We keep getting asked for a palletizing robot by food and household packers who still stack cartons by hand at the end of the line. I want our own: a six-axis palletizing robot arm that stands on the packing hall's floor, complete with a gripper that takes two cartons at once. Figure on 300 a year, sold as a solid mid-priced machine. It has to carry 50 kg, gripper included, and reach 2,060 mm from its turning axis to the wrist centre. The usual carton is 305 x 230 x 190 mm and 8 kg, set down tight against its neighbours. I'd like eight picks a minute, placed within 1 mm each time.

Pallets are the standard 1,200 x 800 mm, long side toward the robot, near edge 700 mm from its centre, stacked to 1.6 m above the floor. There's one on each side and sometimes one further back, so it must turn at least 150° each way. Keep what stands on the floor inside a 1.4 m square, cables aside. The whole machine must stay under 900 kg so the customer's forklift can bring it in. The tool face must be ISO 9409-1-80-6-M8, because integrators bring their own grippers. The hall gives us three-phase 400 V through a separate control cabinet, and air at 6 bar.

It's dusty there, and grease on a carton is a complaint. A fitter should be able to change the wrist on site in two hours. We have our own machining, welding, sheet metal and paint, and the usual suppliers for castings, forgings, extrusions, mouldings, gears, drives and electronics.

# The design

## What the pallet and the carton ask

The gripper weighs about 12 kg and two cartons 16 kg, so normal work uses 28 of the 50 kg. At the full 50 kg the load's centre lies 197 mm off the tool face, or 372 mm from the wrist centre.

The hardest place is the far corner of the top layer. The pair's centre is 1,385 mm out and 295 mm aside, so 1,416 mm from the waist. With 100 mm of lift the wrist centre is then 2,013 mm above the floor.

Links of 150, 870 and √(1,020² + 210²) = 1,041 mm give 2,061 mm of reach.

## Layout choices

| Question | Chosen | Alternative, and why it loses |
|---|---|---|
| Height | 650 mm pedestal, shoulder at 1,190 mm | On the floor, the arm reaches only 1,368 mm out at the top layer; 1,416 is needed. On the pedestal it reaches 1,875 |
| Wrist motors | Above the elbow, driving three nested shafts | At the wrist, their 17 kg adds 171 N m to the elbow, which then needs 1,245 of its 1,225 N m |
| Shoulder | Unbalanced | A spring balancer adds a moving unit, and the drive holds the load without it on paper, at about 3,200 of 3,400 N m |
| Waist cables | Up through a hollow reducer | Round the drum, 200 mm in radius, they must pay out 1 m over 300° |
| Gripper | Suction from above | Side jaws need gaps that a tight layer doesn't have |

The hollow waist puts its motor beside the axis, where 24 teeth drive an 80-tooth gear. With the 36:1 reducer this makes 120:1.

## Torque, axis by axis

I allow 85 kg for the lower arm, 100 for the elbow group, 20 for the forearm and 25 for the wrist. The tool points straight out, which is worse than hanging down.

| Axis | Need | Rated / peak, N m |
|---|---|---|
| Waist | 90° in 1.3 s at full reach, tool hanging down: about 510 kg m² × 3.7 rad/s² = 1,890 N m | 1,960 / 4,500 |
| Shoulder | 9.81 × (50×2.28 + 25×1.91 + 20×1.5 + 100×0.87 + 85×0.4) = 3,070 N m | 3,400 / 7,500 |
| Elbow | 9.81 × (50×1.41 + 25×1.04 + 20×0.65) = 1,074 N m | 1,225 / 3,060 |
| Roll | 50 × 9.81 × 0.372 = 182 N m, wrist bent square | 230 / 650 |
| Bend | the same 182 N m; the wrist's own parts add about 10 to both | 220 / 620 |
| Turn | 350°/s in 0.08 s: about 1.7 kg m² × 76 rad/s² = 130 N m | 150 / 390 |

The elbow is the tight one. Ejectors, roll reducer and roll housing take most of its remaining 150 N m, and raise the shoulder's need to about 3,200. Both pass by under a tenth on allowed masses, so the sums must be redone with the modelled ones before release.

One arc minute at the waist is 0.6 mm at the wrist. Axes 1 to 4 therefore get cycloidal reducers, and the two compact wrist axes strain wave units.

The roll reducer's bearings also carry the forearm. They are allowed 2,000 N m of tilting moment. I estimate 1,920 at the elbow's peak torque, which is close. If the modelled masses raise it past 2,000, the elbow's peak torque must be capped; then it has to be tested.

## A wrist that comes off closed

The bend tube and turn shaft end in sliding splines. The wrist unbolts at its own flange and slides off with its grease inside. Every shaft leaves its gear room through a lip seal on a hardened track, to keep gear grease out of forearm, roll housing and belt.

The turn shaft is long and thin. A steady bearing inside the bend tube lifts its whirling speed from 3,100 to 6,300 rpm; it runs at 4,670 at most.

## Ends of travel

Steel pins with soft sleeves stop waist, shoulder and elbow just past the controller's limits. A slow overrun meets the sleeve. At full speed the pin's neck is meant to bend and spare the casting, which a strike under full load has yet to show; the pin is then drawn by its thread and renewed. A post with a rubber buffer stops the shoulder's backward travel.

## Holding cartons

Two chambers serve each carton. Their 14 foam cells of 1,278 mm² hold 14 × 1,278 × 0.04 = 716 N at 0.4 bar, against 78 N of weight. A four-passage rotary union lets the head turn without winding its tubes, and a forked arm on the wrist keeps the union's outer ring still.

## Pieces at 300 a year

This number pays for patterns and simple moulds, but not for die casting of large housings.

| Pieces | Material | Process and what it asks |
|---|---|---|
| Pedestal | S235 | Cut flat, welded; top milled after welding |
| Base / turret | Cast iron / ductile iron | Sand cast; 1.5° draft on most walls, 3 mm stock on most machined faces |
| Lower arm, elbow and roll housings, forearm | Aluminium A356 | Sand cast, machined; cores need openings |
| Wrist housing, body, cheek | A356 | Investment cast; 1 mm stock, rooms that slides can leave |
| Gears, shafts | 42CrMo4 | Turned, seats ground; gears hobbed in tempered stock, so no quench moves the teeth |
| Stop pins | 42CrMo4 | Turned, shanks ground |
| Cable sleeve, stop post, tool flange | C45 | Turned |
| Bolt rings / seal ring | Wear steel / 100Cr6 | Laser cut / turned, hardened, ground |
| Brackets, trays | S235 | Laser cut, some bent |
| Arm covers / wrist cover | 5052 | Spun / laser cut |
| Gripper plate / chambers / spacer | 6061 | Laser cut / milled / turned |
| Junction box and lid | ABS | Moulded |
| Cable cowl / sleeve liner | PA12 / acetal | Powder sintered / turned |
| Tube guide | 304 | Threaded, bent |

Aluminium from the lower arm outward keeps weight off the shoulder and elbow.

Bought in: servo motors with brakes and absolute encoders, reducers, bearings, seals, mitre gears, belt, ejectors, rotary union and connectors.

## Cables and hoses

The main harness, 22 mm across, twists freely in a 63.5 mm plastic liner through the waist. It then runs inside the hollow lower arm, in on the shoulder axis and out on the elbow axis. No wire passes the wrist, so vacuum switches sit with the ejectors on the forearm. Bus and air cross the roll joint as one tied loop of 840 mm.

## Assembly and service

1. Join turret, waist reducer and base on an open stand, where the base bolts are reached from below.
2. Add the waist motor, shoulder reducer, lower arm and shoulder motor, then the elbow housing with its reducer, and the elbow motor.
3. Build the nested shafts into the roll housing on the bench and bolt it on. Add roll reducer, forearm and the finished wrist from the front, then the three wrist motors from behind.
4. Draw in the harness from the elbow downward, close the covers, grease, and set the zeros with gauges.
5. Lower the arm onto the pedestal's two dowels, bolt it down and fit the gripper.

## Check against the brief

| Target | Verdict |
|---|---|
| 50 kg at 2,060 mm | Reach met, 2,061 mm. The load isn't shown yet: shoulder, elbow and the roll reducer's bearings have too little to spare until the masses are worked out, and are then to be tested |
| Two cartons at once, set tight | Held at rest: 716 N of suction on each against 78 N, with nothing hanging beside them. Grip in fast swings, on board that leaks, is to be tested |
| Eight picks a minute | To be tested; two 90° swings take 2.6 of 7.5 s |
| Within 1 mm | To be tested |
| Pallet to 1.6 m | Met: 1,875 mm against 1,416 |
| 150° each way | Met: 170° |
| 1.4 m square | Met: 1.22 × 0.98 m over the floor ties |
| Under 900 kg | Met by estimate: 800 kg |
| ISO tool face | Met: six M8 on an 80 mm circle, 50 mm recess, 8 mm dowel hole |
| 400 V, 6 bar | Met: 400 V motors, regulator for 10 bar |
| Dust, no grease on cartons | To be tested |
| Wrist change in two hours | To be tested |
| Mid-priced | Not costed; bought units, castings and hours must be priced |

Still open, or left to the controller:

- Near a full turn of the roll, the hose loop bends to about 28 mm radius, tighter than its cable likes. The loop must be lengthened, or the roll's ±360° cut.
- Beyond about −100° of bend, this long gripper can meet the ejectors or their cables, and beyond about 120° the forearm. The bend's range is still ±125°, so the controller needs narrower limits with this gripper.
- With the elbow folded right back, the nearest wrist motor clears the lower arm by only about 13 mm. The first castings must confirm that gap.
- Rolling disturbs bend and turn, and bending disturbs turn. The controller corrects both.

design.py (build123d, millimetres) builds the pieces and their assembly, and ends with product, the parts list, where each made piece names the folder of its shop programs. Its other words: bodies: what moves as one, the first standing still; joins: how the copies of a body hold; joints: a tree, each at 0 in the pose drawn; couples: gears, screws, belts and cables; order: each copy with the way it comes from, and how far; show: about six seconds of the product at work; stands: false if it is held, hung or bolted down; mounted: what a wall, door or bench holds; yearly: how many are made in a year; spec: the ratings, loads, sizes and flows of such a product; drives: what moves each axis; tools: tool points with their payload; harnesses: wires and cables with their ends, holds and runs, cut to length; tolerances: datums, sizes and fits that matter, by piece. Part 1 of 6:

FILE: design.py
"""Six-axis palletizing arm, 50 kg at 2,060 mm, on a welded pedestal, with a vacuum head for two cartons.

In each link's own frame x points forward, y to the side of the shoulder and elbow motors, and z up.
"""

import functools
import math
from dataclasses import dataclass, replace
from typing import NamedTuple

from build123d import *


class Motor(NamedTuple):
    square: float
    length: float
    flange: float
    cap: float  # the encoder's cap: diameter
    cap_length: float
    pilot: float
    circle: float
    bolt: int
    shaft: float
    shaft_length: float
    key: tuple
    end_screw: int
    socket: float  # the power socket's thread


class Reducer(NamedTuple):  # levels count from the case's mounting face toward the output
    spigot: float
    spigot_length: float
    flange: float
    flange_length: float
    circle: float
    bolts: int
    bolt: int
    neck: float
    neck_end: float
    output: float
    output_face: float
    output_circle: float
    output_angles: object  # or their number, if evenly spaced
    output_bolt: int
    ratio: int


class Teeth(NamedTuple):
    module: float
    count: int

    @property
    def pitch(self):
        return self.module * self.count

    @property
    def tip(self):
        return self.module * (self.count + 2)

    @property
    def inner_tip(self):
        return self.module * (self.count - 2)


class Ring(NamedTuple):
    bore: float
    outside: float
    width: float

    @property
    def journal(self):
        return self.bore + TIGHT

    @property
    def seat(self):
        return self.outside + SLIDE


class Stop(NamedTuple):  # a steel pin: its shank and the depth of its seat, its neck and how far that stands out, its soft sleeve, and the shank's interference
    shank: float
    seat: float
    neck: float
    free: float
    sleeve: float
    press: float


class Mitre(NamedTuple):  # front and back count from the cones' apex
    teeth: Teeth
    face: float
    bore: float
    hub: float
    front: float
    back: float
    key: tuple


# ---- Axes
PEDESTAL_HEIGHT = 650
SHOULDER_OUT, SHOULDER_UP = 150, 540
LOWER_ARM = 870
ELBOW_OFFSET = 210
FOREARM = 1020
FLANGE_OUT = 175
LEAN, DROP = 7, 62
RANGES = {"waist": (-170, 170), "shoulder": (-90, 135), "elbow": (-205, 80), "roll": (-360, 360), "bend": (-125, 125), "turn": (-360, 360)}
POSE = {"waist": 0, "shoulder": LEAN, "elbow": DROP - LEAN, "roll": 0, "bend": 90 - DROP, "turn": 0}
CENTRE, SHOULDER_AT, ELBOW_AT, ROLL_AT = (0, 0), (SHOULDER_OUT, SHOULDER_UP), (0, LOWER_ARM), (0, ELBOW_OFFSET)

# ---- Shop practice and standards
STOCK, WAX_STOCK = 3, 1  # on the machined faces of sand and investment castings
DRAFT = math.tan(math.radians(1.5))
# Cap screws are of class 12.9 and are set with thread locker; their washers are hardened to 300 HV; ball bearings are greased and sealed on both sides.
# Each gear room is filled with semi-fluid grease, NLGI 00, by one Rp1/8 port while the plug of its drain is out; where a nipple has no room, both are plugged.
# A tenth of each room stays air, which keeps the warm room under the 0.5 bar that its lip seals bear.
# The flanges of the motors and of the strain wave units are set in liquid gasket, which is left undrawn
PRINT = 35  # how far a core stands out into the mould
PLAY, WIDE_PLAY = 0.04, 0.1  # off the diameter of a spigot or keyed seat, and of one over 165 across
TIGHT, SLIDE = 0.01, 0.02  # a bearing's inner ring is pressed on its shaft, and its outer ring slides into its seat
PRESS = 0.03  # the interference of a ground ring or pin
BOND = 0.02  # the play that retaining compound fills under a keyed hub
DOWEL_PLAY, DOWEL_POSITION = 0.03, 0.025  # a dowel is pressed into one piece, and the other's hole is reamed so much larger; the zone that each hole lies in
LEAD_IN = 0.5
EDGE_BREAK = 0.3  # plates that are too large to tumble are dressed by hand; so are the milled edges of the castings, where it is mostly left undrawn
RING_LEAD, RING_SLOPE = 2.5, 30  # the ramp by which an O-ring enters its bore, at the chamfer mill's angle
BACKLASH = 0.06  # off each tooth
DRILL_POINT = 140
PITCH = {3: 0.5, 4: 0.7, 5: 0.8, 6: 1, 8: 1.25, 9.73: 0.907, 10: 1.5, 12: 1.75, 13.16: 1.337, 16: 2, 20: 2.5}  # ISO 261; 9.73 is R1/8, 13.16 is G1/4
R_EIGHTH, G_QUARTER = 9.73, 13.16
CLEAR = {3: 3.4, 4: 4.5, 5: 5.5, 6: 6.6, 8: 9, 10: 11, 12: 13.5, 16: 17.5, 20: 22}  # ISO 273
CAP_HEAD = {3: (5.5, 2.5), 4: (7, 3), 5: (8.5, 4), 6: (10, 5), 8: (13, 6), 10: (16, 8), 12: (18, 10), 16: (24, 14), 20: (30, 17)}  # ISO 4762: head, key
WASHERS = {6: Ring(6.4, 12, 1.6), 8: Ring(8.4, 16, 1.6), 10: Ring(10.5, 20, 2), 20: Ring(21, 37, 3)}  # ISO 7089
# Each axis is homed across its seam, sizes: at its zero a gauge key enters two slots (axes 1 to 3), or a two-pin gauge two reamed holes (4 to 6).
ZERO_KEY, ZERO_PIN = (8, 22, 6), (6, 9)  # width, length in from the rim, depth; diameter, depth
KEYS = {4: (4, 2.5, 1.8), 5: (5, 3, 2.3), 6: (6, 3.5, 2.8), 8: (7, 4, 3.3), 10: (8, 5, 3.3)}  # DIN 6885 by width: height, depth in shaft, in hub
CIRCLIPS = {12: (1, 11.5, 1.1, 1.8, 3.3, 1.7, 2.4), 28: (1.5, 26.6, 1.6, 3.2, 4.7, 2, 4.2),
            50: (2, 47, 2.15, 5.1, 6.9, 2.5, 5)}  # DIN 471 by shaft: thickness, groove, its width, back, lug, plier holes, gap
BORE_CIRCLIP = (1.2, 29.4, 1.3, 2.9, 4.8, 2, 5.4)  # DIN 472 28 x 1.2
SNAP_RING = (1.5, 43.2, 1.6, 2.3, 10)  # SB 42, without lugs: thickness, groove, its width, back, gap

# ---- Motors and reducers
GROUPED = tuple(group + step for group in (30, 150, 270) for step in (-30, -10, 10, 30))
MAIN_MOTOR = Motor(180, 230, 18, 116, 50, 114.3, 200, 12, 35, 65, (10, 50), 8, 23)
ELBOW_MOTOR = Motor(130, 190, 12, 90, 40, 110, 145, 8, 24, 55, (8, 40), 8, 23)
WRIST_MOTOR = Motor(100, 175, 10, 84, 34, 95, 115, 8, 19, 55, (6, 32), 6, 17)
MOTOR_PILOT, MOTOR_SHOULDER, SOCKET_OUT, SOCKET_ASIDE = 3, 4, 14, 18
WAIST_RV = Reducer(336, 10, 376, 40, 356, 16, 10, 330, 85, 260, 100, 200, GROUPED, 16, 36)
SHOULDER_RV = Reducer(250, 30, 295, 28, 274, 16, 12, 250, 60, 222, 75, 186, GROUPED, 16, 141)
ELBOW_RV = Reducer(182, 30, 221, 24, 202, 12, 10, 182, 46, 160, 60, 134, GROUPED, 10, 121)
# The roll unit is sealed at both ends and keeps its own grease. Its two spaced roller bearings are allowed 2,000 N m in running. Forearm, wrist and 50 kg
# whose centre is 197 off the flange ask 600 at rest, 1,390 when the controller brings the elbow to full speed in 0.3 s, and 1,920 at the elbow's peak torque.
ROLL_RV = Reducer(160, 40, 190, 16, 176, 12, 6, 160, 30, 158, 62, 136, 8, 8, 79)
BEND_WAVE = Reducer(100, 5, 160, 16, 144, 8, 8, 127, 48, 100, 54, 64, tuple(range(0, 360, 45)), 8, 80)
TURN_WAVE = Reducer(100, 5, 138, 12, 125, 8, 6, 112, 28, 84, 33, 66, (60, 120, 240, 300), 8, 80)
ROLL_RECESS, ROLL_HOLLOW, ROLL_INPUT_OUT = 100, 45, 50  # the hollow unit's output pilot, its bore, and how far its input stands out
ROLL_INPUT, ROLL_COVER = 60, 10  # that input's outside, and the cover in which its rear seal sits
O_RING, SMALL_O_RING, CARRIER_O_RING = 3, 2, 62  # two cords, and the bore of the ring round a carrier's middle
SQUEEZED = 0.8  # what is left of an O-ring's cord or a gasket's thickness

# ---- Gears, bearings and seals
CENTRE_TEETH, WAIST_TEETH = Teeth(2.5, 80), Teeth(2.5, 24)
MOTOR_TEETH = {"roll": Teeth(1.5, 46), "bend": Teeth(1.5, 46), "turn": Teeth(1.5, 54)}
SHAFT_TEETH = {"roll": Teeth(1.5, 46), "bend": Teeth(1.5, 46), "turn": Teeth(1.5, 38)}
BELT_PITCH, BELT_WIDTH, BELT_BACK = 5, 12, 1.7  # 5M, 365 long
PULLEY_TEETH, PULLEY_OUTSIDE, PULLEY_FLANGE = 36, 56.15, 62
BEND_MITRE = Mitre(Teeth(2, 30), 10, 28, 44, 29, 45, (5, 12))
TURN_MITRE = Mitre(Teeth(1.5, 20), 6, 12, 24, 11, 23, (4, 12))
BEARINGS = {"6820": Ring(100, 125, 13), "6810": Ring(50, 65, 7), "6808": Ring(40, 52, 7), "6806": Ring(30, 42, 7), "6801": Ring(12, 21, 5), "6701": Ring(12, 18, 4),
            "6010": Ring(50, 80, 16), "6006": Ring(30, 55, 13), "6001": Ring(12, 28, 8)}
SLEEVE_SEAL, WRIST_SEAL = Ring(80, 100, 10), Ring(60, 80, 8)
# Each shaft leaves its gear room through a lip seal on a hardened, plunge ground track, so that roll housing, forearm and belt stay dry. The lips are packed with grease.
ROLL_SEAL, TUBE_SEAL, TURN_SEAL, STUB_SEAL, SMALL_SEAL = SHAFT_SEALS = Ring(48, 62, 8), Ring(35, 45, 7), Ring(12, 19, 5), Ring(40, 55, 7), Ring(16, 24, 7)
TRACK_RINGS = {TUBE_SEAL: Ring(30, 35, 13), SMALL_SEAL: Ring(12, 16, 13)}  # pressed on the bend tube and the cross shafts
LIP_SQUEEZE, TRACK_UNDER = 0.4, 0.1  # under the seal's size: its free lip, and a track over which a bearing is fitted
SEAL_PRESS = 0.1  # over its size: its rubber case
SEAL_RAMPS = {SLEEVE_SEAL: (75.5, 6), WRIST_SEAL: (56, 4.5), ROLL_SEAL: (45.5, 4), TUBE_SEAL: (32, 3), STUB_SEAL: (36.5, 3),
              SMALL_SEAL: (14, 2)}  # DIN 3760: the diameter at which a shaft enters the lip, and the cone's length
BEND_SPLINE, TURN_SPLINE = Teeth(0.8, 35), Teeth(0.5, 20)  # greased sliding splines, by which the wrist comes off at its flange

# ---- Hard stops. The sleeve cushions a slow overrun; at speed the pin's neck bends, and the pin is then drawn by its thread and renewed.
# The thick, deep shanks spare the castings. The waist's pin stands upright in its seat; the other two lie level, and their fit alone keeps them in.
WAIST_PIN, SHOULDER_PIN, ELBOW_PIN, PIN_COVE = Stop(56, 80, 32, 96, 44, PRESS), Stop(52, 70, 32, 64, 48, 0.06), Stop(40, 70, 22, 33, 34, 0.07), 6
PIN_VENT = 0.3  # the depth of a flat along each shank, by which the air leaves its blind seat

# ---- Pedestal
FOOT_SQUARE, FOOT_THICK = 740, 25.4
TOP_SQUARE, TOP_THICK, TOP_STOCK = 470, 30, 31.75
WALL_THICK = 9.53
WALL_FOOT, WALL_TOP = 315, 218  # from the axis to the walls' inner faces
BEVEL_FOOT, BEVEL_TOP = 65, 15
TIE_LENGTH, TIE_WIDTH, TIE_WALL = 240, 63.5, 3
LUG_LENGTH, LUG_WIDTH, LUG_THICK, LUG_LAP = 110, 54, 6.35, 38
TIES = [(180, -270), (180, 190), (270, 225), (0, 270)]  # the way each points, and how far it lies to the left of the axis

# ---- Base
BASE_SQUARE, BASE_CORNER, BASE_FLANGE, BASE_WAISTED = 460, 50, 30, 12
BASE_RADIUS, BASE_TOP, BASE_WALL = 200, 190, 15
BOX_BACK, BOX_HALF, BOX_TOP = -390, 128, 188
DECK_UNDER, DECK_SEAT = 120, 145
WAIST_FACE = DECK_SEAT + WAIST_RV.output_face
WAIST_STOP, STOP_BLOCK = (-266, 0), (104, 96)  # the block that ties the pin's seat into the drum's wall, its width and its underside
DRAIN_AT, DRAIN_BORE, DRAIN_LEVEL, DRAIN_O_RING = (0, -115), 8, 129, 12  # down through the waist's carrier, and out along the deck
PANEL_THICK, PANEL_MID = 4.76, 94
SOCKET_AT = [(58, -34), (-58, -34)]  # power and signal, on the connector plate
SOCKET_SIZE, SOCKET_CUTOUT, SOCKET_SCREWS = (113, 43, 28), (82, 35), (103, 32)  # heavy-duty housing, size 16B
HOOD = (93, 43, 62)
AIR_INLET_AT = (-94, 42)
BOARD_SIZE, BOARD_AT, BOARD_SCREWS, BOARD_HOLE, STANDOFF = (150, 60, 1.6), (10, 42), (140, 50), 3.2, 12
CELL_AT, CELL_SCREWS = (-40, 19), [(2.75, 6), (49.23, -6)]  # the cell's holder on the board
SLEEVE_BORE, SLEEVE_PILOT, SLEEVE_FLANGE, SLEEVE_CIRCLE = 69.85, 84, 108, 96
LINER_BORE, LINER_FLANGE, LINER_MOUTH = 63.5, (75, 3), 2.5  # the slippery tube in the sleeve, and the radius of its two mouths

# ---- Turret
SKIRT_RADIUS, SKIRT_BOTTOM, TURRET_DECK, TURRET_PAD = 202, 195, 303, 335
WAIST_MOTOR_AT = (-(CENTRE_TEETH.pitch + WAIST_TEETH.pitch) / 2, 0)
GEAR_UNDER, GEAR_FACE, GEAR_ROOF, GEAR_BEARING, GEAR_CIRCLE, GEAR_BORE = 272, 22, 298, 299, 138, 88
SLEEVE_SEAL_TOP = 326
DRUM_RADIUS, DRUM_FAR, SHOULDER_FACE, SHOULDER_PAD = 165, -90, -50, 30
SHOULDER_CANT = 25
SHOULDER_BACK = 0  # of the reducer's room, behind the ends of the motor's screw holes
NECK_ROWS = [(262, 52, 192, -62, 84, 2.6), (305, 54, 216, -76, 92, 3), (350, 52, 243, -82, 52, 3.6), (400, 46, 270, -84, 24, 4.2),
             (450, 30, 292, -84, 12, 4.6), (500, 20, 304, -82, 6, 4.6), (540, 30, 296, -76, 4, 4.6)]  # z, x from, x to, y from, y to, fullness
NECK_HOLLOW = [(275, 90, 156, -6, 52), (320, 86, 196, -6, 48), (355, 82, 218, -6, 26)]  # beside the stop pin's seat
TRANSPORT_BOLTS = [((80, 254), 196), ((-120, 254), 182)]  # place and face
FORWARD_STOP, FORWARD_STOP_FACE, FORWARD_STOP_BOSS = (130, 330), -88, 96  # beside the lower arm
DOG_OUTLINE, DOG_HALF = [(180, 238), (276, 250), (276, 288), (180, 300)], 21.5  # meets the waist's pin
DOG_ROOT, DOG_LEVEL = [(136, 175), (30, 250)], 268  # the cone that spreads its blow into the skirt; diameter, x
BACKWARD_STOP, POST_DIAMETER, POST_HEIGHT = (-110, -150), 40, 90
TYPE_PLATE, TYPE_PLATE_AT, TYPE_PAD, TYPE_SCREWS = (100, 30, 1.52), (56, 162), 318, (-43, 43)
DECK_RIB, DECK_RIB_ROWS = -33, [(50, 18, 268, 330), (100, 16, 270, 328), (197, 10, 276, 296)]  # its x; y, thickness, z from, z to
TURRET_CLIPS, CLIP_SPACER = [(-24, -115), (-120, 140)], 40
COWL_ROWS = [((0, 0, 338), (0, 0, 1), 78), ((0, -10, 364), (0, -0.6, 1), 72), ((-4, -32, 379), (-0.15, -1, 0.6), 60), ((-12, -59, 386), (-0.25, -1, 0.2), 47),
             ((-20, -86, 388), (-0.2, -1, 0), 37), ((-24, -107, 388), (0, -1, 0), 32)]  # from the sleeve's mouth to the first clip; centre, way, diameter
COWL_WALL, COWL_SCREWS = 3, [(-58, -99), (-46, -99)]

# ---- Lower arm
HUB_NEAR, HEAD_NEAR, ARM_FAR, ARM_PARTING = -94, -120, -222, -170
HEAD_RADIUS, ARM_EDGES = 122, (8, 20)
HUB_POCKET, HEAD_POCKET, HUB_FLOOR, HEAD_FLOOR = 272, 180, -150, -156
ARM_WALL = 16
HUB_RING, HEAD_RING = Ring(142, 230, 9.53), Ring(106, 162, 9.53)  # hard steel under the screws' heads spreads their preload to 110 and 85 MPa
ARM_ROWS = [(30, 152, -102), (120, 140, -104), (210, 120, -111), (300, 103, -118), (390, 92, -122), (480, 86, -123), (570, 85, -124),
            (660, 89, -125), (750, 99, -126), (840, 112, -127)]  # z, half width, near face
ARM_BACK, ARM_FULL = -216, 5
CORE_WINDOWS, WINDOW_FACE = [((0, 320), 56), ((0, 505), 36)], -120
ARM_LUG = (-160, 735)
COVER_THICK, COVER_DISH, GROMMET_HOLE = 1.9, 20, 44

# ---- Elbow housing
ELBOW_RADIUS, ELBOW_FAR, ELBOW_FACE, ELBOW_PAD = 119, -116, -76, 20
GEARBOX_BACK, GEARBOX_FRONT, GEARBOX_HALF, GEARBOX_TOP, GEARBOX_SIDE = 78, 205, 116, 336, 120
GEAR_ROOM = (101, 177)
WRIST_MOTOR_ANGLES = {"roll": 90, "bend": 333, "turn": 207}
PINION_HOLES = {"roll": 76, "bend": 76, "turn": 85}  # by which the pinions come in
WHEEL_BACK, WHEEL_FACE = {"turn": 107, "bend": 127, "roll": 147}, 14
ELBOW_STOP, ELBOW_STOP_FACE, ELBOW_STOP_BOSS = (168, 88), -119, 62  # its pin passes beside the lifting lug, and meets either flank of the lower arm
ELBOW_NECK, NECK_FOOT, NECK_COVES = 14, -32, (15, 25)  # the neck's near face, the angle at which it leaves the drum, and its coves behind and beside
NECK_CHIN = 76  # where it meets the gearbox's front, under the stop pin's seat
NECK_CORE, NECK_CORE_WAY, NECK_CORE_SPAN = (160, 64), 30, (-4, -39)  # lightens its middle from the reducer's room: reach and width, angle, y from and to
NECK_LOBE, NECK_LOBE_END = ((112, 90), 32), -92  # of that core, between the reducer and the stop pin
NOSE_SPIGOT, NOSE_BACK, NOSE_FLANGE, NOSE_FLANGE_END, NOSE_CIRCLE, NOSE_FRONT = 170, 172, 228, 221, 208, 385
NOSE_WAIST = (182, 268, 350)  # between its two collars: diameter, from, to
ROLL_BEARING, NOSE_GROOVE, RETAINER_CIRCLE, RETAINER_ANGLES = NOSE_BACK, 192, 86, (30, 150, 270)
ROLL_SEAL_FLOOR, NOSE_HUB_END = 198, 202

# ---- Forearm and wrist
FOREARM_ROOT = NOSE_FRONT + ROLL_RV.output_face
WRIST_JOINT = -150  # behind the wrist centre
FOREARM_END = FOREARM + WRIST_JOINT
FOREARM_ROWS = [(160, 472), (108, 530), (86, FOREARM_END - 16)]  # diameter, x
FOREARM_WALL = 10
WRIST_FLANGE, WRIST_CIRCLE, WRIST_SPIGOT, WRIST_RECESS, WRIST_DOWELS = 114, 100, 70, 10, [(-45, 0), (45, 0)]
VALVE_PADS, VALVE_FACE = (560, 755), 64
BARREL_RADIUS, BARREL_BORE, BARREL_NEAR, BEND_FACE, NECK_RADIUS = 64, 94, 48, -52, 38
TUBE_BEARING = -51
STEADY_DEPTH = 160  # from the bend tube's rear end to the far face of the turn shaft's steady bearing
SPLINE_ENDS = {"bend": (-159, -141), "turn": (-126, -114)}  # from the wrist centre: the mouth of each stub, and the tip of the shaft in it
STUB_BEARINGS, FOREARM_BEARING = {"bend": -140, "turn": -97}, -174  # likewise the front faces of the stubs' rear bearings, and of the bend tube's front one
RING_SPACERS = {"12": Ring(12.1, 14.5, 2), "12x13": Ring(12.1, 16, 13), "30": Ring(30.1, 33, 6), "30x36": Ring(30.05, 36, 6),
                "50": Ring(50.1, 54, 2)}  # beside inner rings; spacers and track rings behind the mitres are picked in steps of 0.05 to set the mesh
TRUNNION_STEP, TRUNNION_END = 61, 84
CROSS_BEARINGS, CROSS_PULLEY, CROSS_FACE, CROSS_SPAN = (36, 64), 85, 15, 90
CROSS_SEAL, CROSS_WALL, CROSS_CORE = 28, 26, 21  # the floor of the seal's seat, the face toward the mitre, and the cast hole
CROSS_AT = (0, -CROSS_SPAN)
ROLLER, ROLLER_AT, ROLLER_THROW, ECCENTRIC_HEIGHT = Ring(18, 30, 14), (30.5, -CROSS_SPAN / 2), 3, 17  # tensions the belt
CHEEK_INNER, CHEEK_FLOOR, CHEEK_OUTER, CHEEK_TOP, CHEEK_BOTTOM, CHEEK_POCKET = 72, 80, 104, 70, 62, 50
BRIDGE_RADIUS = 24
CUP_RADIUS, CUP_SKIRT, CUP_RIM, CUP_BACK, LEG_HALF, LEG_END, LEG_BOLTS = 86, -41, -72, -120, 66, -118, -102
LEG_SCREWS, LEG_DOWELS = (12, 37), 55  # to each side; friction alone holds 550 N m, and the dowels alone the bend's peak
TURN_FACE, TURN_RING, PORT_BOSS = -122, 21, 30
TUBE_OUTSIDE, TUBE_BORE, INNER_SHAFT = 31.75, 17.462, 14.287
TOOL_FLANGE, TOOL_CIRCLE, TOOL_RECESS = 100, 80, 50  # ISO 9409-1-80-6-M8

# ---- Gripper and dress
SPACER_DISC = (180, 18)
# The column under that disc is a rotary union of four passages: the tubes' bow stays with the wrist
UNION_HEIGHT, UNION_CORE, UNION_FOOT, UNION_RING = 67, 96, (116, 24), (116, 27, 66)  # foot: diameter, height; ring: diameter, from, to
UNION_BLOCK, UNION_BLOCK_AT, UNION_SKEW, UNION_PITCH = (52, 62), (0, 73), 15, 20  # the ring's port block, and its four inlets
UNION_OUTLETS, UNION_FLAT = (80, -80, 110, 155), 55  # round the foot, one for each chamber
TORQUE_PIN, TORQUE_ARM_WIDTH, TORQUE_SCREWS = (12, 46, 132), 32, [(0, -54), (0, -74)]  # keep the ring from turning; the pin's diameter, height and reach
PLATE = (660, 255, 12.7)
PLATE_UNDER = -FLANGE_OUT - SPACER_DISC[1] - UNION_HEIGHT - PLATE[2]
SLOT, SLOT_OUT = (130, 20), 190
CHAMBER, CHAMBER_AT, CHAMBER_WALL, CHAMBER_FLOOR = (250, 90, 32), (180, 70), 12, 4
GASKET_THICK, PAD_THICK, PAD_SQUEEZED, PAD_CELL = 1, 10, 7.5, (22, 62)
CHAMBER_UNDER = -SQUEEZED * GASKET_THICK - CHAMBER[2]
PORTS = [(106, 56), (106, -56), (-275, 70), (-275, -70)]
CARTON = (305, 230, 190)
SHEET, TRAY_THICK, BRACKET_THICK = 3.04, 4.76, 6.35  # covers, and the plates that are tapped
JUNCTION, JUNCTION_AT, JUNCTION_CORNER, JUNCTION_EDGE = (100, 112, 58), 176, 24, 7
JUNCTION_RIM, LID_HEIGHT, LID_STEP = 5, 28, (14, 8)  # the flange at the seam; the lid, and the setback and height of its crown
JUNCTION_WALL, JUNCTION_FEET = 3, (50, 70)
SHELF_SPAN, SHELF_WIDTH, SHELF_RISER, SHELF_DECK = (28, 232), 124, 120, 60  # the box's mount steps up from the gearbox to a deck
SHELF_SIDE, SHELF_WALL, SHELF_HEM, SHELF_BEND = (138, 224), 70, 3, 6  # the deck's turned-down side: its span, its inner face and its lower edge; the radius of all bends
EJECTORS, EJECTORS_AT, EJECTOR_PITCH, EJECTOR_TAIL = (166, 120, 54), (657, 0), 28, 92  # the tail overhangs the foot
GUIDE_ROD, GUIDE_AT, GUIDE_WAY, GUIDE_LEAN, GUIDE_LENGTH = 7.938, (521, 68), 45, 21, 350  # the bright rod under the vacuum tubes
GUIDE_FOOT, GUIDE_BEND, GUIDE_THREAD = (-11, 30), 24, (8, 28)  # its upright end, from the tray's underside; its thread's size and length
IO_BLOCK, IO_BLOCK_AT = (50, 116, 40), (795, 0)
TRUNK, BUNDLE = 22, 19  # the main harness across, up to the turret and beyond it
TOOL_CABLE, AIR_TUBE, VACUUM_TUBE, TOOL_BUNDLE = 6, 8, 10, 14


# ======== Features. A side is the way a face looks; "at" gives the other two coordinates, and a level the one along the side.
def point(side, at, level):
    return {"X": (level, at[0], at[1]), "Y": (at[0], level, at[1]), "Z": (at[0], at[1], level)}[side[1]]


def sign(side):
    return 1 if side[0] == "+" else -1


def spot(side, at=CENTRE, level=0):
    """A place on a face, with z pointing out of it."""
    return Plane(point(side, at, level), (0, 1, 0) if side[1] == "X" else (1, 0, 0), point(side, CENTRE, sign(side))).location


def polar(radius, angle, at=CENTRE):
    return at[0] + radius * math.cos(math.radians(angle)), at[1] + radius * math.sin(math.radians(angle))


def circle_of(diameter, count, at=CENTRE, turn=0):
    """A bolt circle: so many evenly spaced and straddling the axes, or at the angles given."""
    angles = [(k + 0.5) * 360 / count for k in range(count)] if isinstance(count, int) else count
    return [polar(diameter / 2, angle + turn, at) for angle in angles]


def corners(length, width, at=CENTRE):
    return [(at[0] + u * length / 2, at[1] + v * width / 2) for u, v in ((1, 1), (1, -1), (-1, -1), (-1, 1))]


def spun(outline, axis="Z", at=CENTRE):
    """A solid of revolution from its half section: (diameter, level) or (diameter, level, corner radius)."""
    with BuildSketch(mode=Mode.PRIVATE) as half:
        with BuildLine():
            Polyline([(row[0] / 2, row[1]) for row in outline], close=True)
        make_face()
        for d, level, radius in (row for row in outline if len(row) == 3):
            fillet(half.vertices().sort_by_distance((d / 2, level, 0))[0], radius)
    place = spot("+" + axis, at)
    return Solid.revolve((place * Plane.XZ.location) * half.sketch.face(), 360, Axis(place))


def rod(axis, at, diameter, start, end):
    return Solid.make_cylinder(diameter / 2, abs(end - start), Plane(spot("+" + axis, at, min(start, end))))


def pad(side, at, size, radius, root, tip, draft=DRAFT, edge=0):
    """A boss of rounded rectangular plan, of that size at its tip, which widens toward its root."""
    with BuildPart(mode=Mode.PRIVATE) as boss:
        for level, more in ((root, draft * abs(tip - root)), (tip, 0)):
            with BuildSketch(Plane(spot(side, at, level))):
                RectangleRounded(size[0] + 2 * more, size[1] + 2 * more, radius + more)
        loft(ruled=True)
        if edge:
            fillet(boss.faces().sort_by(Axis(spot(side)))[-1].edges(), edge)
    return boss.part


def stud(axis, at, diameter, root, tip):
    """A round boss with draft."""
    return spun([(0, root), (diameter + 2 * DRAFT * abs(tip - root), root), (diameter, tip), (0, tip)], axis, at)


def section(z, x0, x1, y0, y1, full, parting):
    """A superelliptic outline at height z, widest on the parting, from which both halves lean in."""
    middle, half, edges = (x0 + x1) / 2, (x1 - x0) / 2, []
    for deep in (y1 - parting, y0 - parting):
        lean, points = 2 * DRAFT * abs(deep), []
        for k in range(13):
            c, s = polar(1, 15 * k)
            reach = (abs(c) ** full + abs(s) ** full) ** (-1 / full)
            points.append(Vector(middle + (half - lean * s * reach) * c * reach, parting + deep * s * reach, z))
        ends = [Vector(-lean, way * deep, 0) * math.radians(15) for way in (1, -1)]
        edges.append(Edge.make_spline(points, ends, parameters=list(range(13)), scale=False))
    return Wire(edges)


@dataclass
class Holes:
    """Like holes whose mouths lie at one level. kind: "drill", "tap", "ream", or "spot" for the head alone. head: a counterbore above the mouth (diameter, height)."""
    side: str
    points: list
    level: float
    size: float
    depth: float
    kind: str = "drill"
    through: bool = True
    head: tuple = None
    spare: float = 1.5  # drilled under a reamer's end

    @property
    def pilot(self):
        return {"tap": round(self.size - PITCH.get(self.size, 0) + 0.01, 1), "ream": round(self.size - (0.2 if self.size < 13 else 0.5), 1)}.get(self.kind, self.size)

    @property
    def pilot_depth(self):
        return self.depth + (0 if self.through else {"drill": 0, "tap": math.ceil(2 * PITCH.get(self.size, 0)), "ream": self.spare}[self.kind])

    def from_behind(self):
        """The same holes, drilled from the far side and counterbored from this one."""
        behind = ("-" if sign(self.side) > 0 else "+") + self.side[1]
        return Holes(behind, self.points, self.level - sign(self.side) * self.depth, self.size, self.depth), replace(self, kind="spot")

    def places(self, lift=0):
        return [spot(self.side, at, self.level) * Pos(0, 0, lift) for at in self.points]

    def solids(self):
        wide, high = self.head or (self.size, 0.5)
        outline = [(0, high), (wide, high), *([(wide, 0), (self.size, 0)] if self.head else [])]
        if self.through:
            outline += [(self.size, -self.depth - 1), (0, -self.depth - 1)]
        else:
            outline += [(self.size, -self.depth)] + ([(self.pilot, -self.depth), (self.pilot, -self.pilot_depth)] if self.pilot_depth > self.depth else [])
            outline.append((0, -self.pilot_depth - self.pilot / 2 / math.tan(math.radians(DRILL_POINT / 2))))
        tool = spun(outline)
        return [place * tool for place in self.places()]

    def threads(self):
        return [{"male": False, "d": self.size, "pitch": PITCH[self.size], "from": point(self.side, at, self.level),
                 "to": point(self.side, at, self.level - sign(self.side) * self.depth)} for at in self.points]


def clearance(side, points, level, screw, depth, sunk=0, washer=False):
    head = WASHERS[screw].outside if washer else CAP_HEAD[screw][0]
    return Holes(side, points, level, CLEAR[screw], depth, head=(head + (1 if screw < 10 else 2), sunk) if sunk else None)


def tapped(side, points, level, screw, depth, through=False, head=None):
    return Holes(side, points, level, screw, depth, "tap", through, head)


def reamed(side, points, level, size, depth, through=False):
    return Holes(side, points, level, size, depth, "ream", through)


def grease_ports(side, points, level, wall, head=None):
    return tapped(side, points, level, R_EIGHTH, wall, through=True, head=head)


def zero_hole(side, at, surface):
    return replace(reamed(side, [at], surface + sign(side), *ZERO_PIN), spare=0)


def slot_room(side, ends, level, width, depth):
    """What is milled out for a round-ended slot; ends: the centres of its two arcs."""
    face = Plane(spot(side, CENTRE, level)).offset(1)
    first, second = (face.to_local_coords(Vector(point(side, at, level + sign(side)))) for at in ends)
    with BuildPart(mode=Mode.PRIVATE) as slot:
        with BuildSketch(face):
            SlotCenterPoint((first + second) / 2, first, width)
        extrude(amount=-1 - depth)
    return slot.part


@dataclass
class ZeroSlot:
    """A key slot in the face of a round rim; it runs out of the rim at that angle about its centre."""
    side: str
    at: tuple
    rim: float
    angle: float
    level: float

    @property
    def ends(self):
        width, length, _ = ZERO_KEY
        return [polar(radius, self.angle, self.at) for radius in (self.rim + width, self.rim - length + width / 2)]

    def solids(self):
        width, _, depth = ZERO_KEY
        return [slot_room(self.side, self.ends, self.level, width, depth)]


@dataclass
class DowelSlot:
    """Takes a joint's second dowel. It points at the first, so that it sets the angle and leaves their distance free by that travel each way."""
    side: str
    at: tuple
    toward: tuple
    level: float
    width: float
    depth: float
    travel: float = 1

    @property
    def ends(self):
        angle = math.degrees(math.atan2(self.toward[1] - self.at[1], self.toward[0] - self.at[0]))
        return [polar(way * self.travel, angle, self.at) for way in (-1, 1)]

    def solids(self):
        return [slot_room(self.side, self.ends, self.level, self.width, self.depth)]


@dataclass
class Bore:
    """A round recess from top down to floor. cored: what is open already. fit: a seat. through: it has no floor. sunk: too far down for a chamfer mill. sealed: an O-ring enters it."""
    side: str
    at: tuple
    diameter: float
    top: float
    floor: float
    cored: float = 0
    fit: bool = False
    through: bool = False
    sunk: bool = False
    sealed: bool = False

    @property
    def lead_in(self):
        return (RING_LEAD, RING_SLOPE) if self.sealed else (LEAD_IN, 45)

    def solids(self):
        d, deep, (lead, slope) = self.diameter, abs(self.top - self.floor) + 0.5 * self.through, self.lead_in
        mouth = [(d + 2 * lead * math.tan(math.radians(slope)), 0), (d, -lead)] if self.fit and not self.sunk else [(d, 0)]
        return [spot(self.side, self.at, self.top) * spun([(0, 0), *mouth, (d, -deep), (0, -deep)])]


@dataclass
class Facing:
    """A flat face, cut over a circle (size: its diameter) or a rectangle (size: length, width)."""
    side: str
    at: tuple
    size: object
    level: float
    cored: float = 0
    stock: float = STOCK
    walled: bool = False  # something rises beyond the rectangle's +x end

    def solids(self):
        place, high = spot(self.side, self.at, self.level), self.stock + 1
        if isinstance(self.size, tuple):
            return [place * Solid.make_box(*self.size, high, Plane((-self.size[0] / 2, -self.size[1] / 2, 0)))]
        return [place * Solid.make_cylinder(self.size / 2, high)]


@dataclass
class Spigot:
    """An outside seat with a lead-in, cut from a boss of the rough diameter. sunk: only the shoulder round a cast boss."""
    side: str
    at: tuple
    diameter: float
    top: float
    floor: float
    rough: float
    sunk: bool = False

    def solids(self):
        d, deep = self.diameter, abs(self.top - self.floor)
        return [spot(self.side, self.at, self.top) * spun([(d - 2 * LEAD_IN, 0), (self.rough, 0), (self.rough, -deep), (d, -deep), (d, -LEAD_IN)])]


@dataclass
class Groove:
    """A circlip's groove in a bore; floor is its inner flank."""
    side: str
    at: tuple
    diameter: float
    floor: float
    width: float

    def solids(self):
        return [spot(self.side, self.at, self.floor) * Solid.make_cylinder(self.diameter / 2, self.width)]


@dataclass
class BackFace:
    """The far face of a flange, cut in to that diameter for the screws' heads; or a groove in a spigot."""
    side: str
    at: tuple
    diameter: float
    level: float
    width: float
    rough: float

    def solids(self):
        return [spot(self.side, self.at, self.level) * spun([(self.diameter, 0), (self.rough, 0), (self.rough, -self.width), (self.diameter, -self.width)])]


@dataclass
class Scallops:
    """Room for the screws' heads behind a flange that looks along -z, cut in to that diameter with a side cutter."""
    count: int
    diameter: float
    level: float
    height: float
    cutter: float = 63
    side: str = "-Z"

    def solids(self):
        return [rod("Z", at, self.cutter, self.level, self.level + self.height) for at in circle_of(self.diameter + self.cutter, self.count)]


@dataclass
class Keyseat:
    """A closed seat to DIN 6885 on the +x side of a shaft along z."""
    shaft: float
    key: tuple
    middle: float

    @property
    def floor(self):
        return self.shaft / 2 - KEYS[self.key[0]][1]

    def place(self):
        return Plane((self.floor, 0, self.middle), (0, 0, 1), (1, 0, 0)).location

    def solids(self):
        return [self.place() * make_key(*self.key)]


def cut(*features):
    for feature in features:
        add(feature.solids(), mode=Mode.SUBTRACT)


def dressed(blank, *faces):
    """A plate whose cut edges are broken on its underside (0), its top (-1) or both."""
    return blank.chamfer(EDGE_BREAK, None, [edge for k in faces for edge in blank.faces().sort_by(Axis.Z)[k].edges()])


def steps(start, *lands, inside=False, lead=LEAD_IN):
    """A turned outline from its lands (diameter, level where it ends), with a lead-in on every open corner."""
    way, outline = -1 if inside else 1, []
    for k, (d, end) in enumerate(lands):
        before, after = (min(lead, way * (d - lands[j][0]) / 4) if 0 <= j < len(lands) else lead for j in (k - 1, k + 1))
        outline += [(d - 2 * way * before, start), (d, start + before)] if before > 0 else [(d, start)]
        outline += [(d, end - after), (d - 2 * way * after, end)] if after > 0 else [(d, end)]
        start = end
    return outline


class Turned(NamedTuple):
    """A round piece along z: outside and inside as (diameter, level), rising; grooves outside and reliefs inside as (diameter, from, width).
    A 45 degree corner of the size "rounded" is a quarter circle that runs into the smaller diameter."""
    outside: list
    inside: list = ()
    grooves: list = ()
    reliefs: list = ()
    rounded: float = 0

    def is_arc(self, a, b):
        return self.rounded > 0 and math.isclose(abs(a[0] - b[0]), 2 * self.rounded) and math.isclose(abs(a[1] - b[1]), self.rounded)

    def solid(self):
        outline = []
        for at in [*self.outside, *reversed(self.inside or [(0, self.outside[0][1]), (0, self.outside[-1][1])])]:
            if outline and self.is_arc(outline[-1], at):
                (small, _), (_, level) = sorted([outline.pop(), at])
                at = small, level, self.rounded
            outline.append(at)
        body, widest = spun(outline), max(d for d, _ in self.outside)
        for d, start, width in self.grooves:
            body = body.cut(spun([(d, start), (widest, start), (widest, start + width), (d, start + width)]))
        for d, start, width in self.reliefs:
            body = body.cut(rod("Z", CENTRE, d, start, start + width))
        return body


def circlip_groove(shaft, face, way):
    """The groove that holds a hub's face, on that side of it."""
    _, groove, width, *_ = CIRCLIPS[shaft]
    return groove, face if way > 0 else face - width, width


def o_ring_groove(diameter, start, cord=O_RING):
    """In a spigot of that diameter; the ring fills three quarters of it."""
    return diameter - 2 * SQUEEZED * cord, start, round(4 * cord / 3, 1)


def keyway(bore, width, start, end):
    return Solid.make_box(bore / 2 + KEYS[width][2], width, end - start, Plane((0, -width / 2, start)))


def flank(module, count, backlash=BACKLASH, over=0):
    """An involute flank of 20 degrees from root to tip: (radius, degrees from the tooth's middle)."""
    pitch = module * count / 2
    base, root, tip = pitch * math.cos(math.radians(20)), pitch - 1.25 * module, pitch + module + over
    involute = lambda radius: math.tan(angle := math.acos(min(1, base / radius))) - angle
    half = (math.pi * module / 2 - backlash) / (2 * pitch) + involute(pitch)
    return [(radius, math.degrees(half - involute(radius))) for radius in (root + (tip - root) * k / 4 for k in range(5))]


def tooth_gap(module, count, backlash=BACKLASH):
    """The gap that is centred on +x."""
    side = [(radius, 180 / count - angle) for radius, angle in flank(module, count, backlash, 0.1 * max(module, 1))]
    with BuildSketch(mode=Mode.PRIVATE) as gap:
        with BuildLine():
            left, right = Spline([polar(r, a) for r, a in side]), Spline([polar(r, -a) for r, a in side])
            Line(left @ 0, right @ 0)
            Line(left @ 1, right @ 1)
        make_face()
    return gap.sketch.face()


def round_the_axis(gap, count):
    return [Rot(0, 0, (k + 0.5) * 360 / count) * gap for k in range(count)]


class Gear(NamedTuple):
    """A spur gear: its blank, its teeth and their span, its bore and key."""
    blank: Turned
    teeth: Teeth
    span: tuple
    bore: float = 0
    key: int = 0


def spur_gear(gear):
    with BuildPart(mode=Mode.PRIVATE) as wheel:
        add(gear.blank.solid())
        gap = Solid.extrude(Pos(0, 0, gear.span[0]) * tooth_gap(*gear.teeth), (0, 0, gear.span[1] - gear.span[0]))
        add(round_the_axis(gap, gear.teeth.count), mode=Mode.SUBTRACT)
        if gear.key:
            add(keyway(gear.bore, gear.key, gear.blank.outside[0][1], gear.blank.outside[-1][1]), mode=Mode.SUBTRACT)
    return wheel.part


def spline_flanks(teeth):
    """The flanks of an inner spline in turn, each as its points: the shaft's teeth at full thickness, with room over their tips."""
    side = flank(*teeth, 0, 0.25 * teeth.module)
    return [[polar(radius, k * 360 / teeth.count + hand * angle) for radius, angle in side[::-hand]] for k in range(teeth.count) for hand in (-1, 1)]


def inner_spline(gear):
    """What the broach takes out of that blank's bore."""
    flanks = spline_flanks(gear.teeth)
    with BuildPart(mode=Mode.PRIVATE) as broach:
        with BuildSketch(Plane.XY.offset(gear.span[0])):
            with BuildLine():
                for before, points in zip(flanks[-1:] + flanks, flanks):
                    Line(before[-1], points[0])
                    ThreePointArc(*points[::2])
            make_face()
        extrude(amount=gear.span[1] - gear.span[0], dir=(0, 0, 1))
    return broach.part


def motor_seat(side, at, level, motor, cored, turn=0, sunk=False):
    return [Bore(side, at, motor.pilot, level, level - sign(side) * (MOTOR_PILOT + 1), cored, fit=True, sunk=sunk),
            tapped(side, circle_of(motor.circle, 4, at, turn), level, motor.bolt, motor.bolt + 9)]


def case_bolts(side, at, level, unit, depth, through=False):
    return tapped(side, circle_of(unit.circle, unit.bolts, at), level, unit.bolt, depth, through)


def output_bolts(side, at, level, unit, depth, sunk=0, turn=0, washer=False):
    return clearance(side, circle_of(unit.output_circle, unit.output_angles, at, turn), level, unit.output_bolt, depth, sunk, washer)


def stop_seat(side, at, level, stop):
    return Bore(side, at, stop.shank, level, level - sign(side) * stop.seat, cored=stop.shank - 10, fit=True)


def seal_track(seal, end):
    """The end of a turned outline, over which a lip seal slides on."""
    tip, length = SEAL_RAMPS[seal]
    return [(seal.bore, end - length), (tip, end)]


def seal_ramp(seal, start, under=0):
    """The same at the beginning of an outline, on a track so much under size."""
    tip, length = SEAL_RAMPS[seal]
    return [(tip, start), (seal.bore - under, start + length)]


def clip_reach(bundle):
    """A P-clip: from the bundle's axis to the screw, and to the face below."""
    return bundle / 2 + 10, bundle / 2 + 2


def clip_screws(clips):
    return [polar(clip_reach(bundle)[0], way, at) for at, way, bundle in clips]


# ======== Pedestal
BASE_BOLT_POINTS = corners(400, 320) + corners(230, 390)
BASE_DOWEL_POINTS = [(165, 200), (-165, -200)]
ANCHOR_HOLES = clearance("+Z", corners(680, 680) + circle_of(696, 4, turn=45), FOOT_THICK, 20, FOOT_THICK)
LUG_HOLES = clearance("+Z", [(-LUG_LAP / 2, y) for y in (-13, 13)], LUG_THICK, 10, LUG_THICK)
TIE_PLACES = [Rot(0, 0, way) * Pos(FOOT_SQUARE / 2, aside, 0) for way, aside in TIES]
FOOT_TAPS = tapped("+Z", [tuple((tie * Pos(*at)).position)[:2] for tie in TIE_PLACES for at in LUG_HOLES.points], FOOT_THICK, 10, FOOT_THICK, through=True)
TOP_FACE = Facing("+Z", CENTRE, (TOP_SQUARE + 10, TOP_SQUARE + 10), TOP_THICK, stock=TOP_STOCK - TOP_THICK)
TOP_TAPS = tapped("+Z", BASE_BOLT_POINTS, TOP_THICK, 20, TOP_THICK, through=True)
TOP_DOWELS = reamed("+Z", BASE_DOWEL_POINTS, TOP_THICK, 16, TOP_THICK, through=True)
WALL_RISE = PEDESTAL_HEIGHT - TOP_THICK - FOOT_THICK
SIDE_WALL = (WALL_FOOT, WALL_TOP, WALL_FOOT - BEVEL_FOOT, WALL_TOP - BEVEL_TOP)  # out from the axis and half width, below and above
CORNER_WALL = tuple(size / math.sqrt(2) for size in (2 * WALL_FOOT - BEVEL_FOOT, 2 * WALL_TOP - BEVEL_TOP, BEVEL_FOOT, BEVEL_TOP))


def plate_blank(square, thick, window):
    with BuildPart(mode=Mode.PRIVATE) as plate:
        with BuildSketch():
            RectangleRounded(square, square, 15)
            Circle(window / 2, mode=Mode.SUBTRACT)  # lets the torch and the paint in
        extrude(amount=thick)
    return plate.part


def foot_blank():
    return plate_blank(FOOT_SQUARE, FOOT_THICK, 400)


def top_blank():
    return plate_blank(TOP_SQUARE, TOP_STOCK, 200)


def make_foot_plate():
    with BuildPart() as plate:
        add(dressed(foot_blank(), 0, -1))
        cut(ANCHOR_HOLES, FOOT_TAPS)
    return plate.part


def make_top_plate():
    with BuildPart() as plate:
        add(dressed(top_blank().cut(*TOP_FACE.solids()), 0, -1))
        cut(TOP_TAPS, TOP_DOWELS)
    return plate.part


def wall_lean(wall):
    return math.atan2(wall[0] - wall[1], WALL_RISE)

def wall_plate(wall):
    lean = wall_lean(wall)
    length = (WALL_RISE - WALL_THICK * math.sin(lean)) / math.cos(lean)
    with BuildPart() as plate:
        with BuildSketch():
            Polygon((-wall[2], 0), (wall[2], 0), (wall[3], length), (-wall[3], length), align=None)
        extrude(amount=WALL_THICK)
    return plate.part


def make_side_wall():
    return dressed(wall_plate(SIDE_WALL), -1)


def make_corner_wall():
    return dressed(wall_plate(CORNER_WALL), -1)


def make_floor_tie():
    with BuildPart() as tie:
        with BuildSketch(Plane.YZ):
            RectangleRounded(TIE_WIDTH, FOOT_THICK, TIE_WALL + 2)
            RectangleRounded(TIE_WIDTH - 2 * TIE_WALL, FOOT_THICK - 2 * TIE_WALL, 2, mode=Mode.SUBTRACT)
        extrude(amount=TIE_LENGTH)
    return tie.part


def make_tie_lug():
    with BuildPart() as lug:
        with BuildSketch(), Locations((LUG_LENGTH / 2 - LUG_LAP, 0)):
            RectangleRounded(LUG_LENGTH, LUG_WIDTH, 5)
        extrude(amount=LUG_THICK)
        cut(LUG_HOLES)
    return lug.part


# ======== Base
PANEL_POINTS = corners(2 * BOX_HALF - 14, 150) + corners(100, BOX_TOP - 16)
BASE_CLIP = (-150, 0)
BASE_BOLTS = Holes("+Z", BASE_BOLT_POINTS, BASE_FLANGE, CLEAR[20], BASE_FLANGE, head=(38, 12))
BASE_CARRIER_BOLTS = output_bolts("-Z", CENTRE, DECK_UNDER, WAIST_RV, DECK_SEAT - DECK_UNDER + 5, sunk=3, turn=180)
BASE_CLIP_TAP = tapped("-Z", [(BASE_CLIP[0], clip_reach(TRUNK)[0])], DECK_UNDER, 6, 12, head=(14, 3))
BASE_EARTH_TAP = tapped("-Z", [(-150, -58), (-150, 58)], DECK_UNDER, 6, 12, head=(14, 3))  # for the protective earth and for the screens
BASE_DOWEL_HOLE = reamed("-Z", BASE_DOWEL_POINTS[:1], 0, TOP_DOWELS.size + DOWEL_PLAY, 22)
BASE_DOWEL_SLOT = DowelSlot("-Z", BASE_DOWEL_POINTS[1], BASE_DOWEL_POINTS[0], 0, BASE_DOWEL_HOLE.size, BASE_DOWEL_HOLE.depth)
BASE_STOP_SEAT = stop_seat("+Z", WAIST_STOP, BOX_TOP, WAIST_PIN)
DRAIN_PORT = tapped("-Y", [(0, DRAIN_LEVEL)], -BASE_RADIUS - 2, R_EIGHTH, 11)
BASE_JIG_HOLES = [Holes("-Y", DRAIN_PORT.points, DRAIN_PORT.level, DRAIN_BORE, DRAIN_AT[1] - DRAIN_PORT.level + 5, through=False), DRAIN_PORT]
DRAIN_RING_SEAT = DECK_SEAT - SQUEEZED * SMALL_O_RING
DRAIN_WELL = Holes("+Z", [DRAIN_AT], DRAIN_RING_SEAT, DRAIN_BORE + 1, DRAIN_RING_SEAT - DRAIN_LEVEL + 2, through=False, head=(DRAIN_O_RING + 2 * SMALL_O_RING, SMALL_O_RING))
BASE_PANEL_TAPS = tapped("-X", [(y, PANEL_MID + z) for y, z in PANEL_POINTS], BOX_BACK, 6, 15)
BASE_CUTS = [
    Facing("-Z", ((BOX_BACK + BASE_SQUARE / 2) / 2, 0), (BASE_SQUARE / 2 - BOX_BACK + 24, BASE_SQUARE + 10), 0, stock=6),
    BASE_CARRIER_BOLTS, BASE_CLIP_TAP, BASE_EARTH_TAP, BASE_DOWEL_HOLE, BASE_DOWEL_SLOT,
    Facing("+Z", CENTRE, 310, DECK_SEAT + 5, cored=110),
    Bore("+Z", CENTRE, WAIST_RV.output, DECK_SEAT + 5, DECK_SEAT, cored=110, fit=True), *BASE_BOLTS.from_behind(),
    DRAIN_WELL, BASE_STOP_SEAT, ZeroSlot("+Z", CENTRE, BASE_RADIUS, 270, BASE_TOP),
    Facing("-X", (0, PANEL_MID), (2 * BOX_HALF + 20, BOX_TOP + 10), BOX_BACK, stock=6), BASE_PANEL_TAPS]


@functools.cache
def base_skin():
    half = BASE_SQUARE / 2
    with BuildPart(mode=Mode.PRIVATE) as skin:
        for level, less in ((-STOCK, 0), (BASE_FLANGE + 2, 1)):
            with BuildSketch(Plane.XY.offset(level)):
                RectangleRounded(BASE_SQUARE - 2 * less, BASE_SQUARE - 2 * less, BASE_CORNER - less)
                with Locations([polar(half - BASE_WAISTED + 300, way) for way in (0, 90, 270)]):
                    Circle(300 + less, mode=Mode.SUBTRACT)
        loft(ruled=True)
        foot = 2 * (BASE_RADIUS + DRAFT * (BASE_TOP - BASE_FLANGE))
        add(spun([(0, BASE_FLANGE), (foot + 22, BASE_FLANGE), (foot, BASE_FLANGE + 6, 10), (2 * BASE_RADIUS, BASE_TOP, 3), (0, BASE_TOP)]))
        add(pad("+Z", (BOX_BACK / 2 - 51, 0), (-BOX_BACK - 98, 2 * BOX_HALF), 4, -STOCK, BOX_TOP, draft=0.02, edge=3))
        rim = 2 * (BASE_RADIUS - BASE_WALL)
        add(spun([(0, BASE_TOP + 1), (rim, BASE_TOP + 1), (rim - 4, DECK_SEAT - 5, 8), (300, DECK_SEAT - 5, 5), (294, DECK_SEAT + 5 + STOCK),
                  (120, DECK_SEAT + 5 + STOCK), (116, DECK_UNDER - 2), (0, DECK_UNDER - 2)]), mode=Mode.SUBTRACT)
        add(stud("Z", WAIST_STOP, BASE_STOP_SEAT.cored, BOX_TOP + 1, BASE_STOP_SEAT.floor + STOCK), mode=Mode.SUBTRACT)
    return skin.part


@functools.cache
def base_room():
    """The cable room under the deck and in the connector box."""
    wide = 2 * (BASE_RADIUS - BASE_WALL) + 4
    with BuildPart(mode=Mode.PRIVATE) as room:
        with BuildSketch(Plane.XZ):
            Polygon((BOX_BACK - PRINT, 16), (-100, 16), (-100, DECK_UNDER - 10), (-195, DECK_UNDER - 10), (-213, BOX_TOP - 16),
                    (BOX_BACK - PRINT, BOX_TOP - 16), align=None)
        extrude(amount=BOX_HALF - 15, both=True)
        fillet(room.edges().filter_by(Axis.Y, reverse=True).filter_by(Axis.Z, reverse=True), 6)
        add(spun([(0, -PRINT), (wide + 4, -PRINT), (wide + 6, -STOCK), (wide, DECK_UNDER - 2, 8), (0, DECK_UNDER - 2)]))
        width, under = STOP_BLOCK
        back, front = WAIST_STOP[0] - width / 2 + 6, BASE_WALL - BASE_RADIUS + 10
        add(pad("-Z", ((back + front) / 2, 0), (front - back, width), 30, BOX_TOP, under, edge=8), mode=Mode.SUBTRACT)
    return room.part


def make_base():
    with BuildPart() as base:
        add(base_skin())
        add(base_room(), mode=Mode.SUBTRACT)
        cut(*BASE_CUTS, *BASE_JIG_HOLES)
    return base.part


PANEL_HOLES = clearance("+Z", PANEL_POINTS, PANEL_THICK, 6, PANEL_THICK)
PANEL_SOCKET_TAPS = tapped("+Z", [at for middle in SOCKET_AT for at in corners(*SOCKET_SCREWS, middle)], PANEL_THICK, 4, PANEL_THICK, through=True)
PANEL_BOARD_HOLES = clearance("+Z", corners(*BOARD_SCREWS, BOARD_AT), PANEL_THICK, 3, PANEL_THICK)


def connector_plate_blank():
    with BuildPart(mode=Mode.PRIVATE) as plate:
        with BuildSketch():
            RectangleRounded(2 * BOX_HALF + 2, BOX_TOP - 1, 6)
            with Locations(SOCKET_AT):
                RectangleRounded(*SOCKET_CUTOUT, 2, mode=Mode.SUBTRACT)
            with Locations(AIR_INLET_AT):
                Circle(8.2, mode=Mode.SUBTRACT)
        extrude(amount=PANEL_THICK)
        cut(PANEL_HOLES, PANEL_BOARD_HOLES)
    return plate.part


def make_connector_plate():
    with BuildPart() as plate:
        add(connector_plate_blank())
        cut(PANEL_SOCKET_TAPS)
    return plate.part


def make_encoder_board():
    with BuildPart() as board:
        with BuildSketch():
            Rectangle(*BOARD_SIZE[:2])
            with Locations(corners(*BOARD_SCREWS)):
                Circle(BOARD_HOLE / 2, mode=Mode.SUBTRACT)
            with Locations(CELL_AT), Locations(CELL_SCREWS):
                Circle(1.32, mode=Mode.SUBTRACT)
        extrude(amount=BOARD_SIZE[2])
    return board.part


SLEEVE_TOP = SLEEVE_SEAL_TOP + 2 - DECK_SEAT
SLEEVE = Turned(steps(-6, (SLEEVE_FLANGE, 0), (SLEEVE_PILOT - PLAY, 10), (SLEEVE_SEAL.bore, SLEEVE_TOP), lead=1)[:-2] + seal_track(SLEEVE_SEAL, SLEEVE_TOP),
                steps(-6, (SLEEVE_BORE, SLEEVE_TOP), inside=True, lead=1.5), [o_ring_groove(SLEEVE_PILOT, 4, SMALL_O_RING)])
SLEEVE_HOLES = clearance("-Z", circle_of(SLEEVE_CIRCLE, 4), -6, 5, 6)


def make_cable_sleeve():
    with BuildPart() as sleeve:
        add(SLEEVE.solid())
        cut(SLEEVE_HOLES)
    return sleeve.part


LINER_TOP = SLEEVE_TOP + LINER_FLANGE[1]
LINER = Turned(steps(-12, (SLEEVE_BORE - 0.35, SLEEVE_TOP), (LINER_FLANGE[0], LINER_TOP), lead=0.3), steps(-12, (LINER_BORE, LINER_TOP), inside=True, lead=LINER_MOUTH), rounded=LINER_MOUTH)


def make_sleeve_liner():
    """It hangs by its flange under the cowl, and stands past both of the steel sleeve's rims."""
    with BuildPart() as liner:
        add(LINER.solid())
    return liner.part


GEAR_HUB = GEAR_BEARING - GEAR_UNDER
CENTRE_GEAR = Gear(Turned(steps(0, (CENTRE_TEETH.tip, GEAR_FACE), (106, GEAR_HUB), (BEARINGS["6820"].journal, GEAR_HUB + BEARINGS["6820"].width)),
                          steps(0, (GEAR_BORE, GEAR_HUB + BEARINGS["6820"].width), inside=True)), CENTRE_TEETH, (0, GEAR_FACE), GEAR_BORE)
CENTRE_GEAR_HOLES = clearance("+Z", circle_of(GEAR_CIRCLE, 6), GEAR_FACE - 8, 6, GEAR_FACE - 8, sunk=8)


def make_centre_gear():
    with BuildPart() as gear:
        add(spur_gear(CENTRE_GEAR))
        cut(CENTRE_GEAR_HOLES)
    return gear.part


def pinion(motor, teeth, hub, start, end):
    """Levels count from the motor's flange; the hub seats on the shaft's shoulder and stands past its end."""
    last = max(end, motor.shaft_length + 1)
    lands = [(hub, start), (teeth.tip, end)] + [(hub, last)] * (last > end)
    return Gear(Turned(steps(MOTOR_SHOULDER, *lands), steps(MOTOR_SHOULDER, (motor.shaft, last), inside=True)), teeth, (start, end), motor.shaft, motor.key[0])


def wheel(teeth, face, mitre):
    return Gear(Turned(steps(0, (teeth.tip, face)), steps(0, (mitre.bore, face), inside=True, lead=0.3)), teeth, (0, face), mitre.bore, mitre.key[0])


WAIST_PINION = pinion(MAIN_MOTOR, WAIST_TEETH, 52, TURRET_PAD - GEAR_UNDER - GEAR_FACE - 2, MAIN_MOTOR.shaft_length + 1)
PINIONS = {axis: pinion(WRIST_MOTOR, MOTOR_TEETH[axis], 32, back - GEARBOX_BACK - 1, back - GEARBOX_BACK + WHEEL_FACE + 1) for axis, back in WHEEL_BACK.items()}
BEND_WHEEL, TURN_WHEEL = wheel(SHAFT_TEETH["bend"], WHEEL_FACE, BEND_MITRE), wheel(SHAFT_TEETH["turn"], WHEEL_FACE, TURN_MITRE)


def make_waist_pinion():
    return spur_gear(WAIST_PINION)


def make_roll_pinion():
    return spur_gear(PINIONS["roll"])


def make_bend_pinion():
    return spur_gear(PINIONS["bend"])


def make_turn_pinion():
    return spur_gear(PINIONS["turn"])


def make_bend_wheel():
    return spur_gear(BEND_WHEEL)


def make_turn_wheel():
    return spur_gear(TURN_WHEEL)


# ======== Turret
GEAR_BEARING_TOP = GEAR_BEARING + BEARINGS["6820"].width
TURRET_BUNDLES = (TRUNK, 9)
TURRET_CLIP_TAPS = [tapped("+Z", [polar(clip_reach(bundle)[0], way, at)], level, 6, 12)
                    for at, bundle, way, level in zip(TURRET_CLIPS, TURRET_BUNDLES, (180, 90), (TURRET_PAD, TURRET_DECK))]
FORWARD_STOP_SEAT = replace(stop_seat("-Y", FORWARD_STOP, FORWARD_STOP_FACE, SHOULDER_PIN), cored=0, sunk=True)  # the pin enters by its own lead-in
BACKWARD_STOP_TAP = tapped("+Z", [BACKWARD_STOP], TURRET_DECK, 16, 23)
TRANSPORT_TAPS = [tapped("+Y", [at], face, 16, 20, head=(46, 4)) for at, face in TRANSPORT_BOLTS]
WAIST_GREASE = grease_ports("+Z", [(5, 120), (5, -120)], 312, 18, head=(20, 11))  # fill and vent; the drain is in the base
SHOULDER_GREASE = grease_ports("+Y", circle_of(212, (90, 0), SHOULDER_AT, -SHOULDER_CANT), SHOULDER_PAD, SHOULDER_PAD - SHOULDER_BACK)  # fill and drain
SHOULDER_VENT = tapped("+Z", [(SHOULDER_OUT, -10)], SHOULDER_UP + DRUM_RADIUS + 1, R_EIGHTH, 11)
TURRET_JIG_HOLES = [Holes("+Z", SHOULDER_VENT.points, SHOULDER_VENT.level, 6, 46), SHOULDER_VENT]
COWL_TAPS = tapped("+Z", COWL_SCREWS, TURRET_PAD, 4, 10)
TYPE_PLATE_TAPS = tapped("+Z", [(TYPE_PLATE_AT[0] + x, TYPE_PLATE_AT[1]) for x in TYPE_SCREWS], TYPE_PAD, 4, 8)
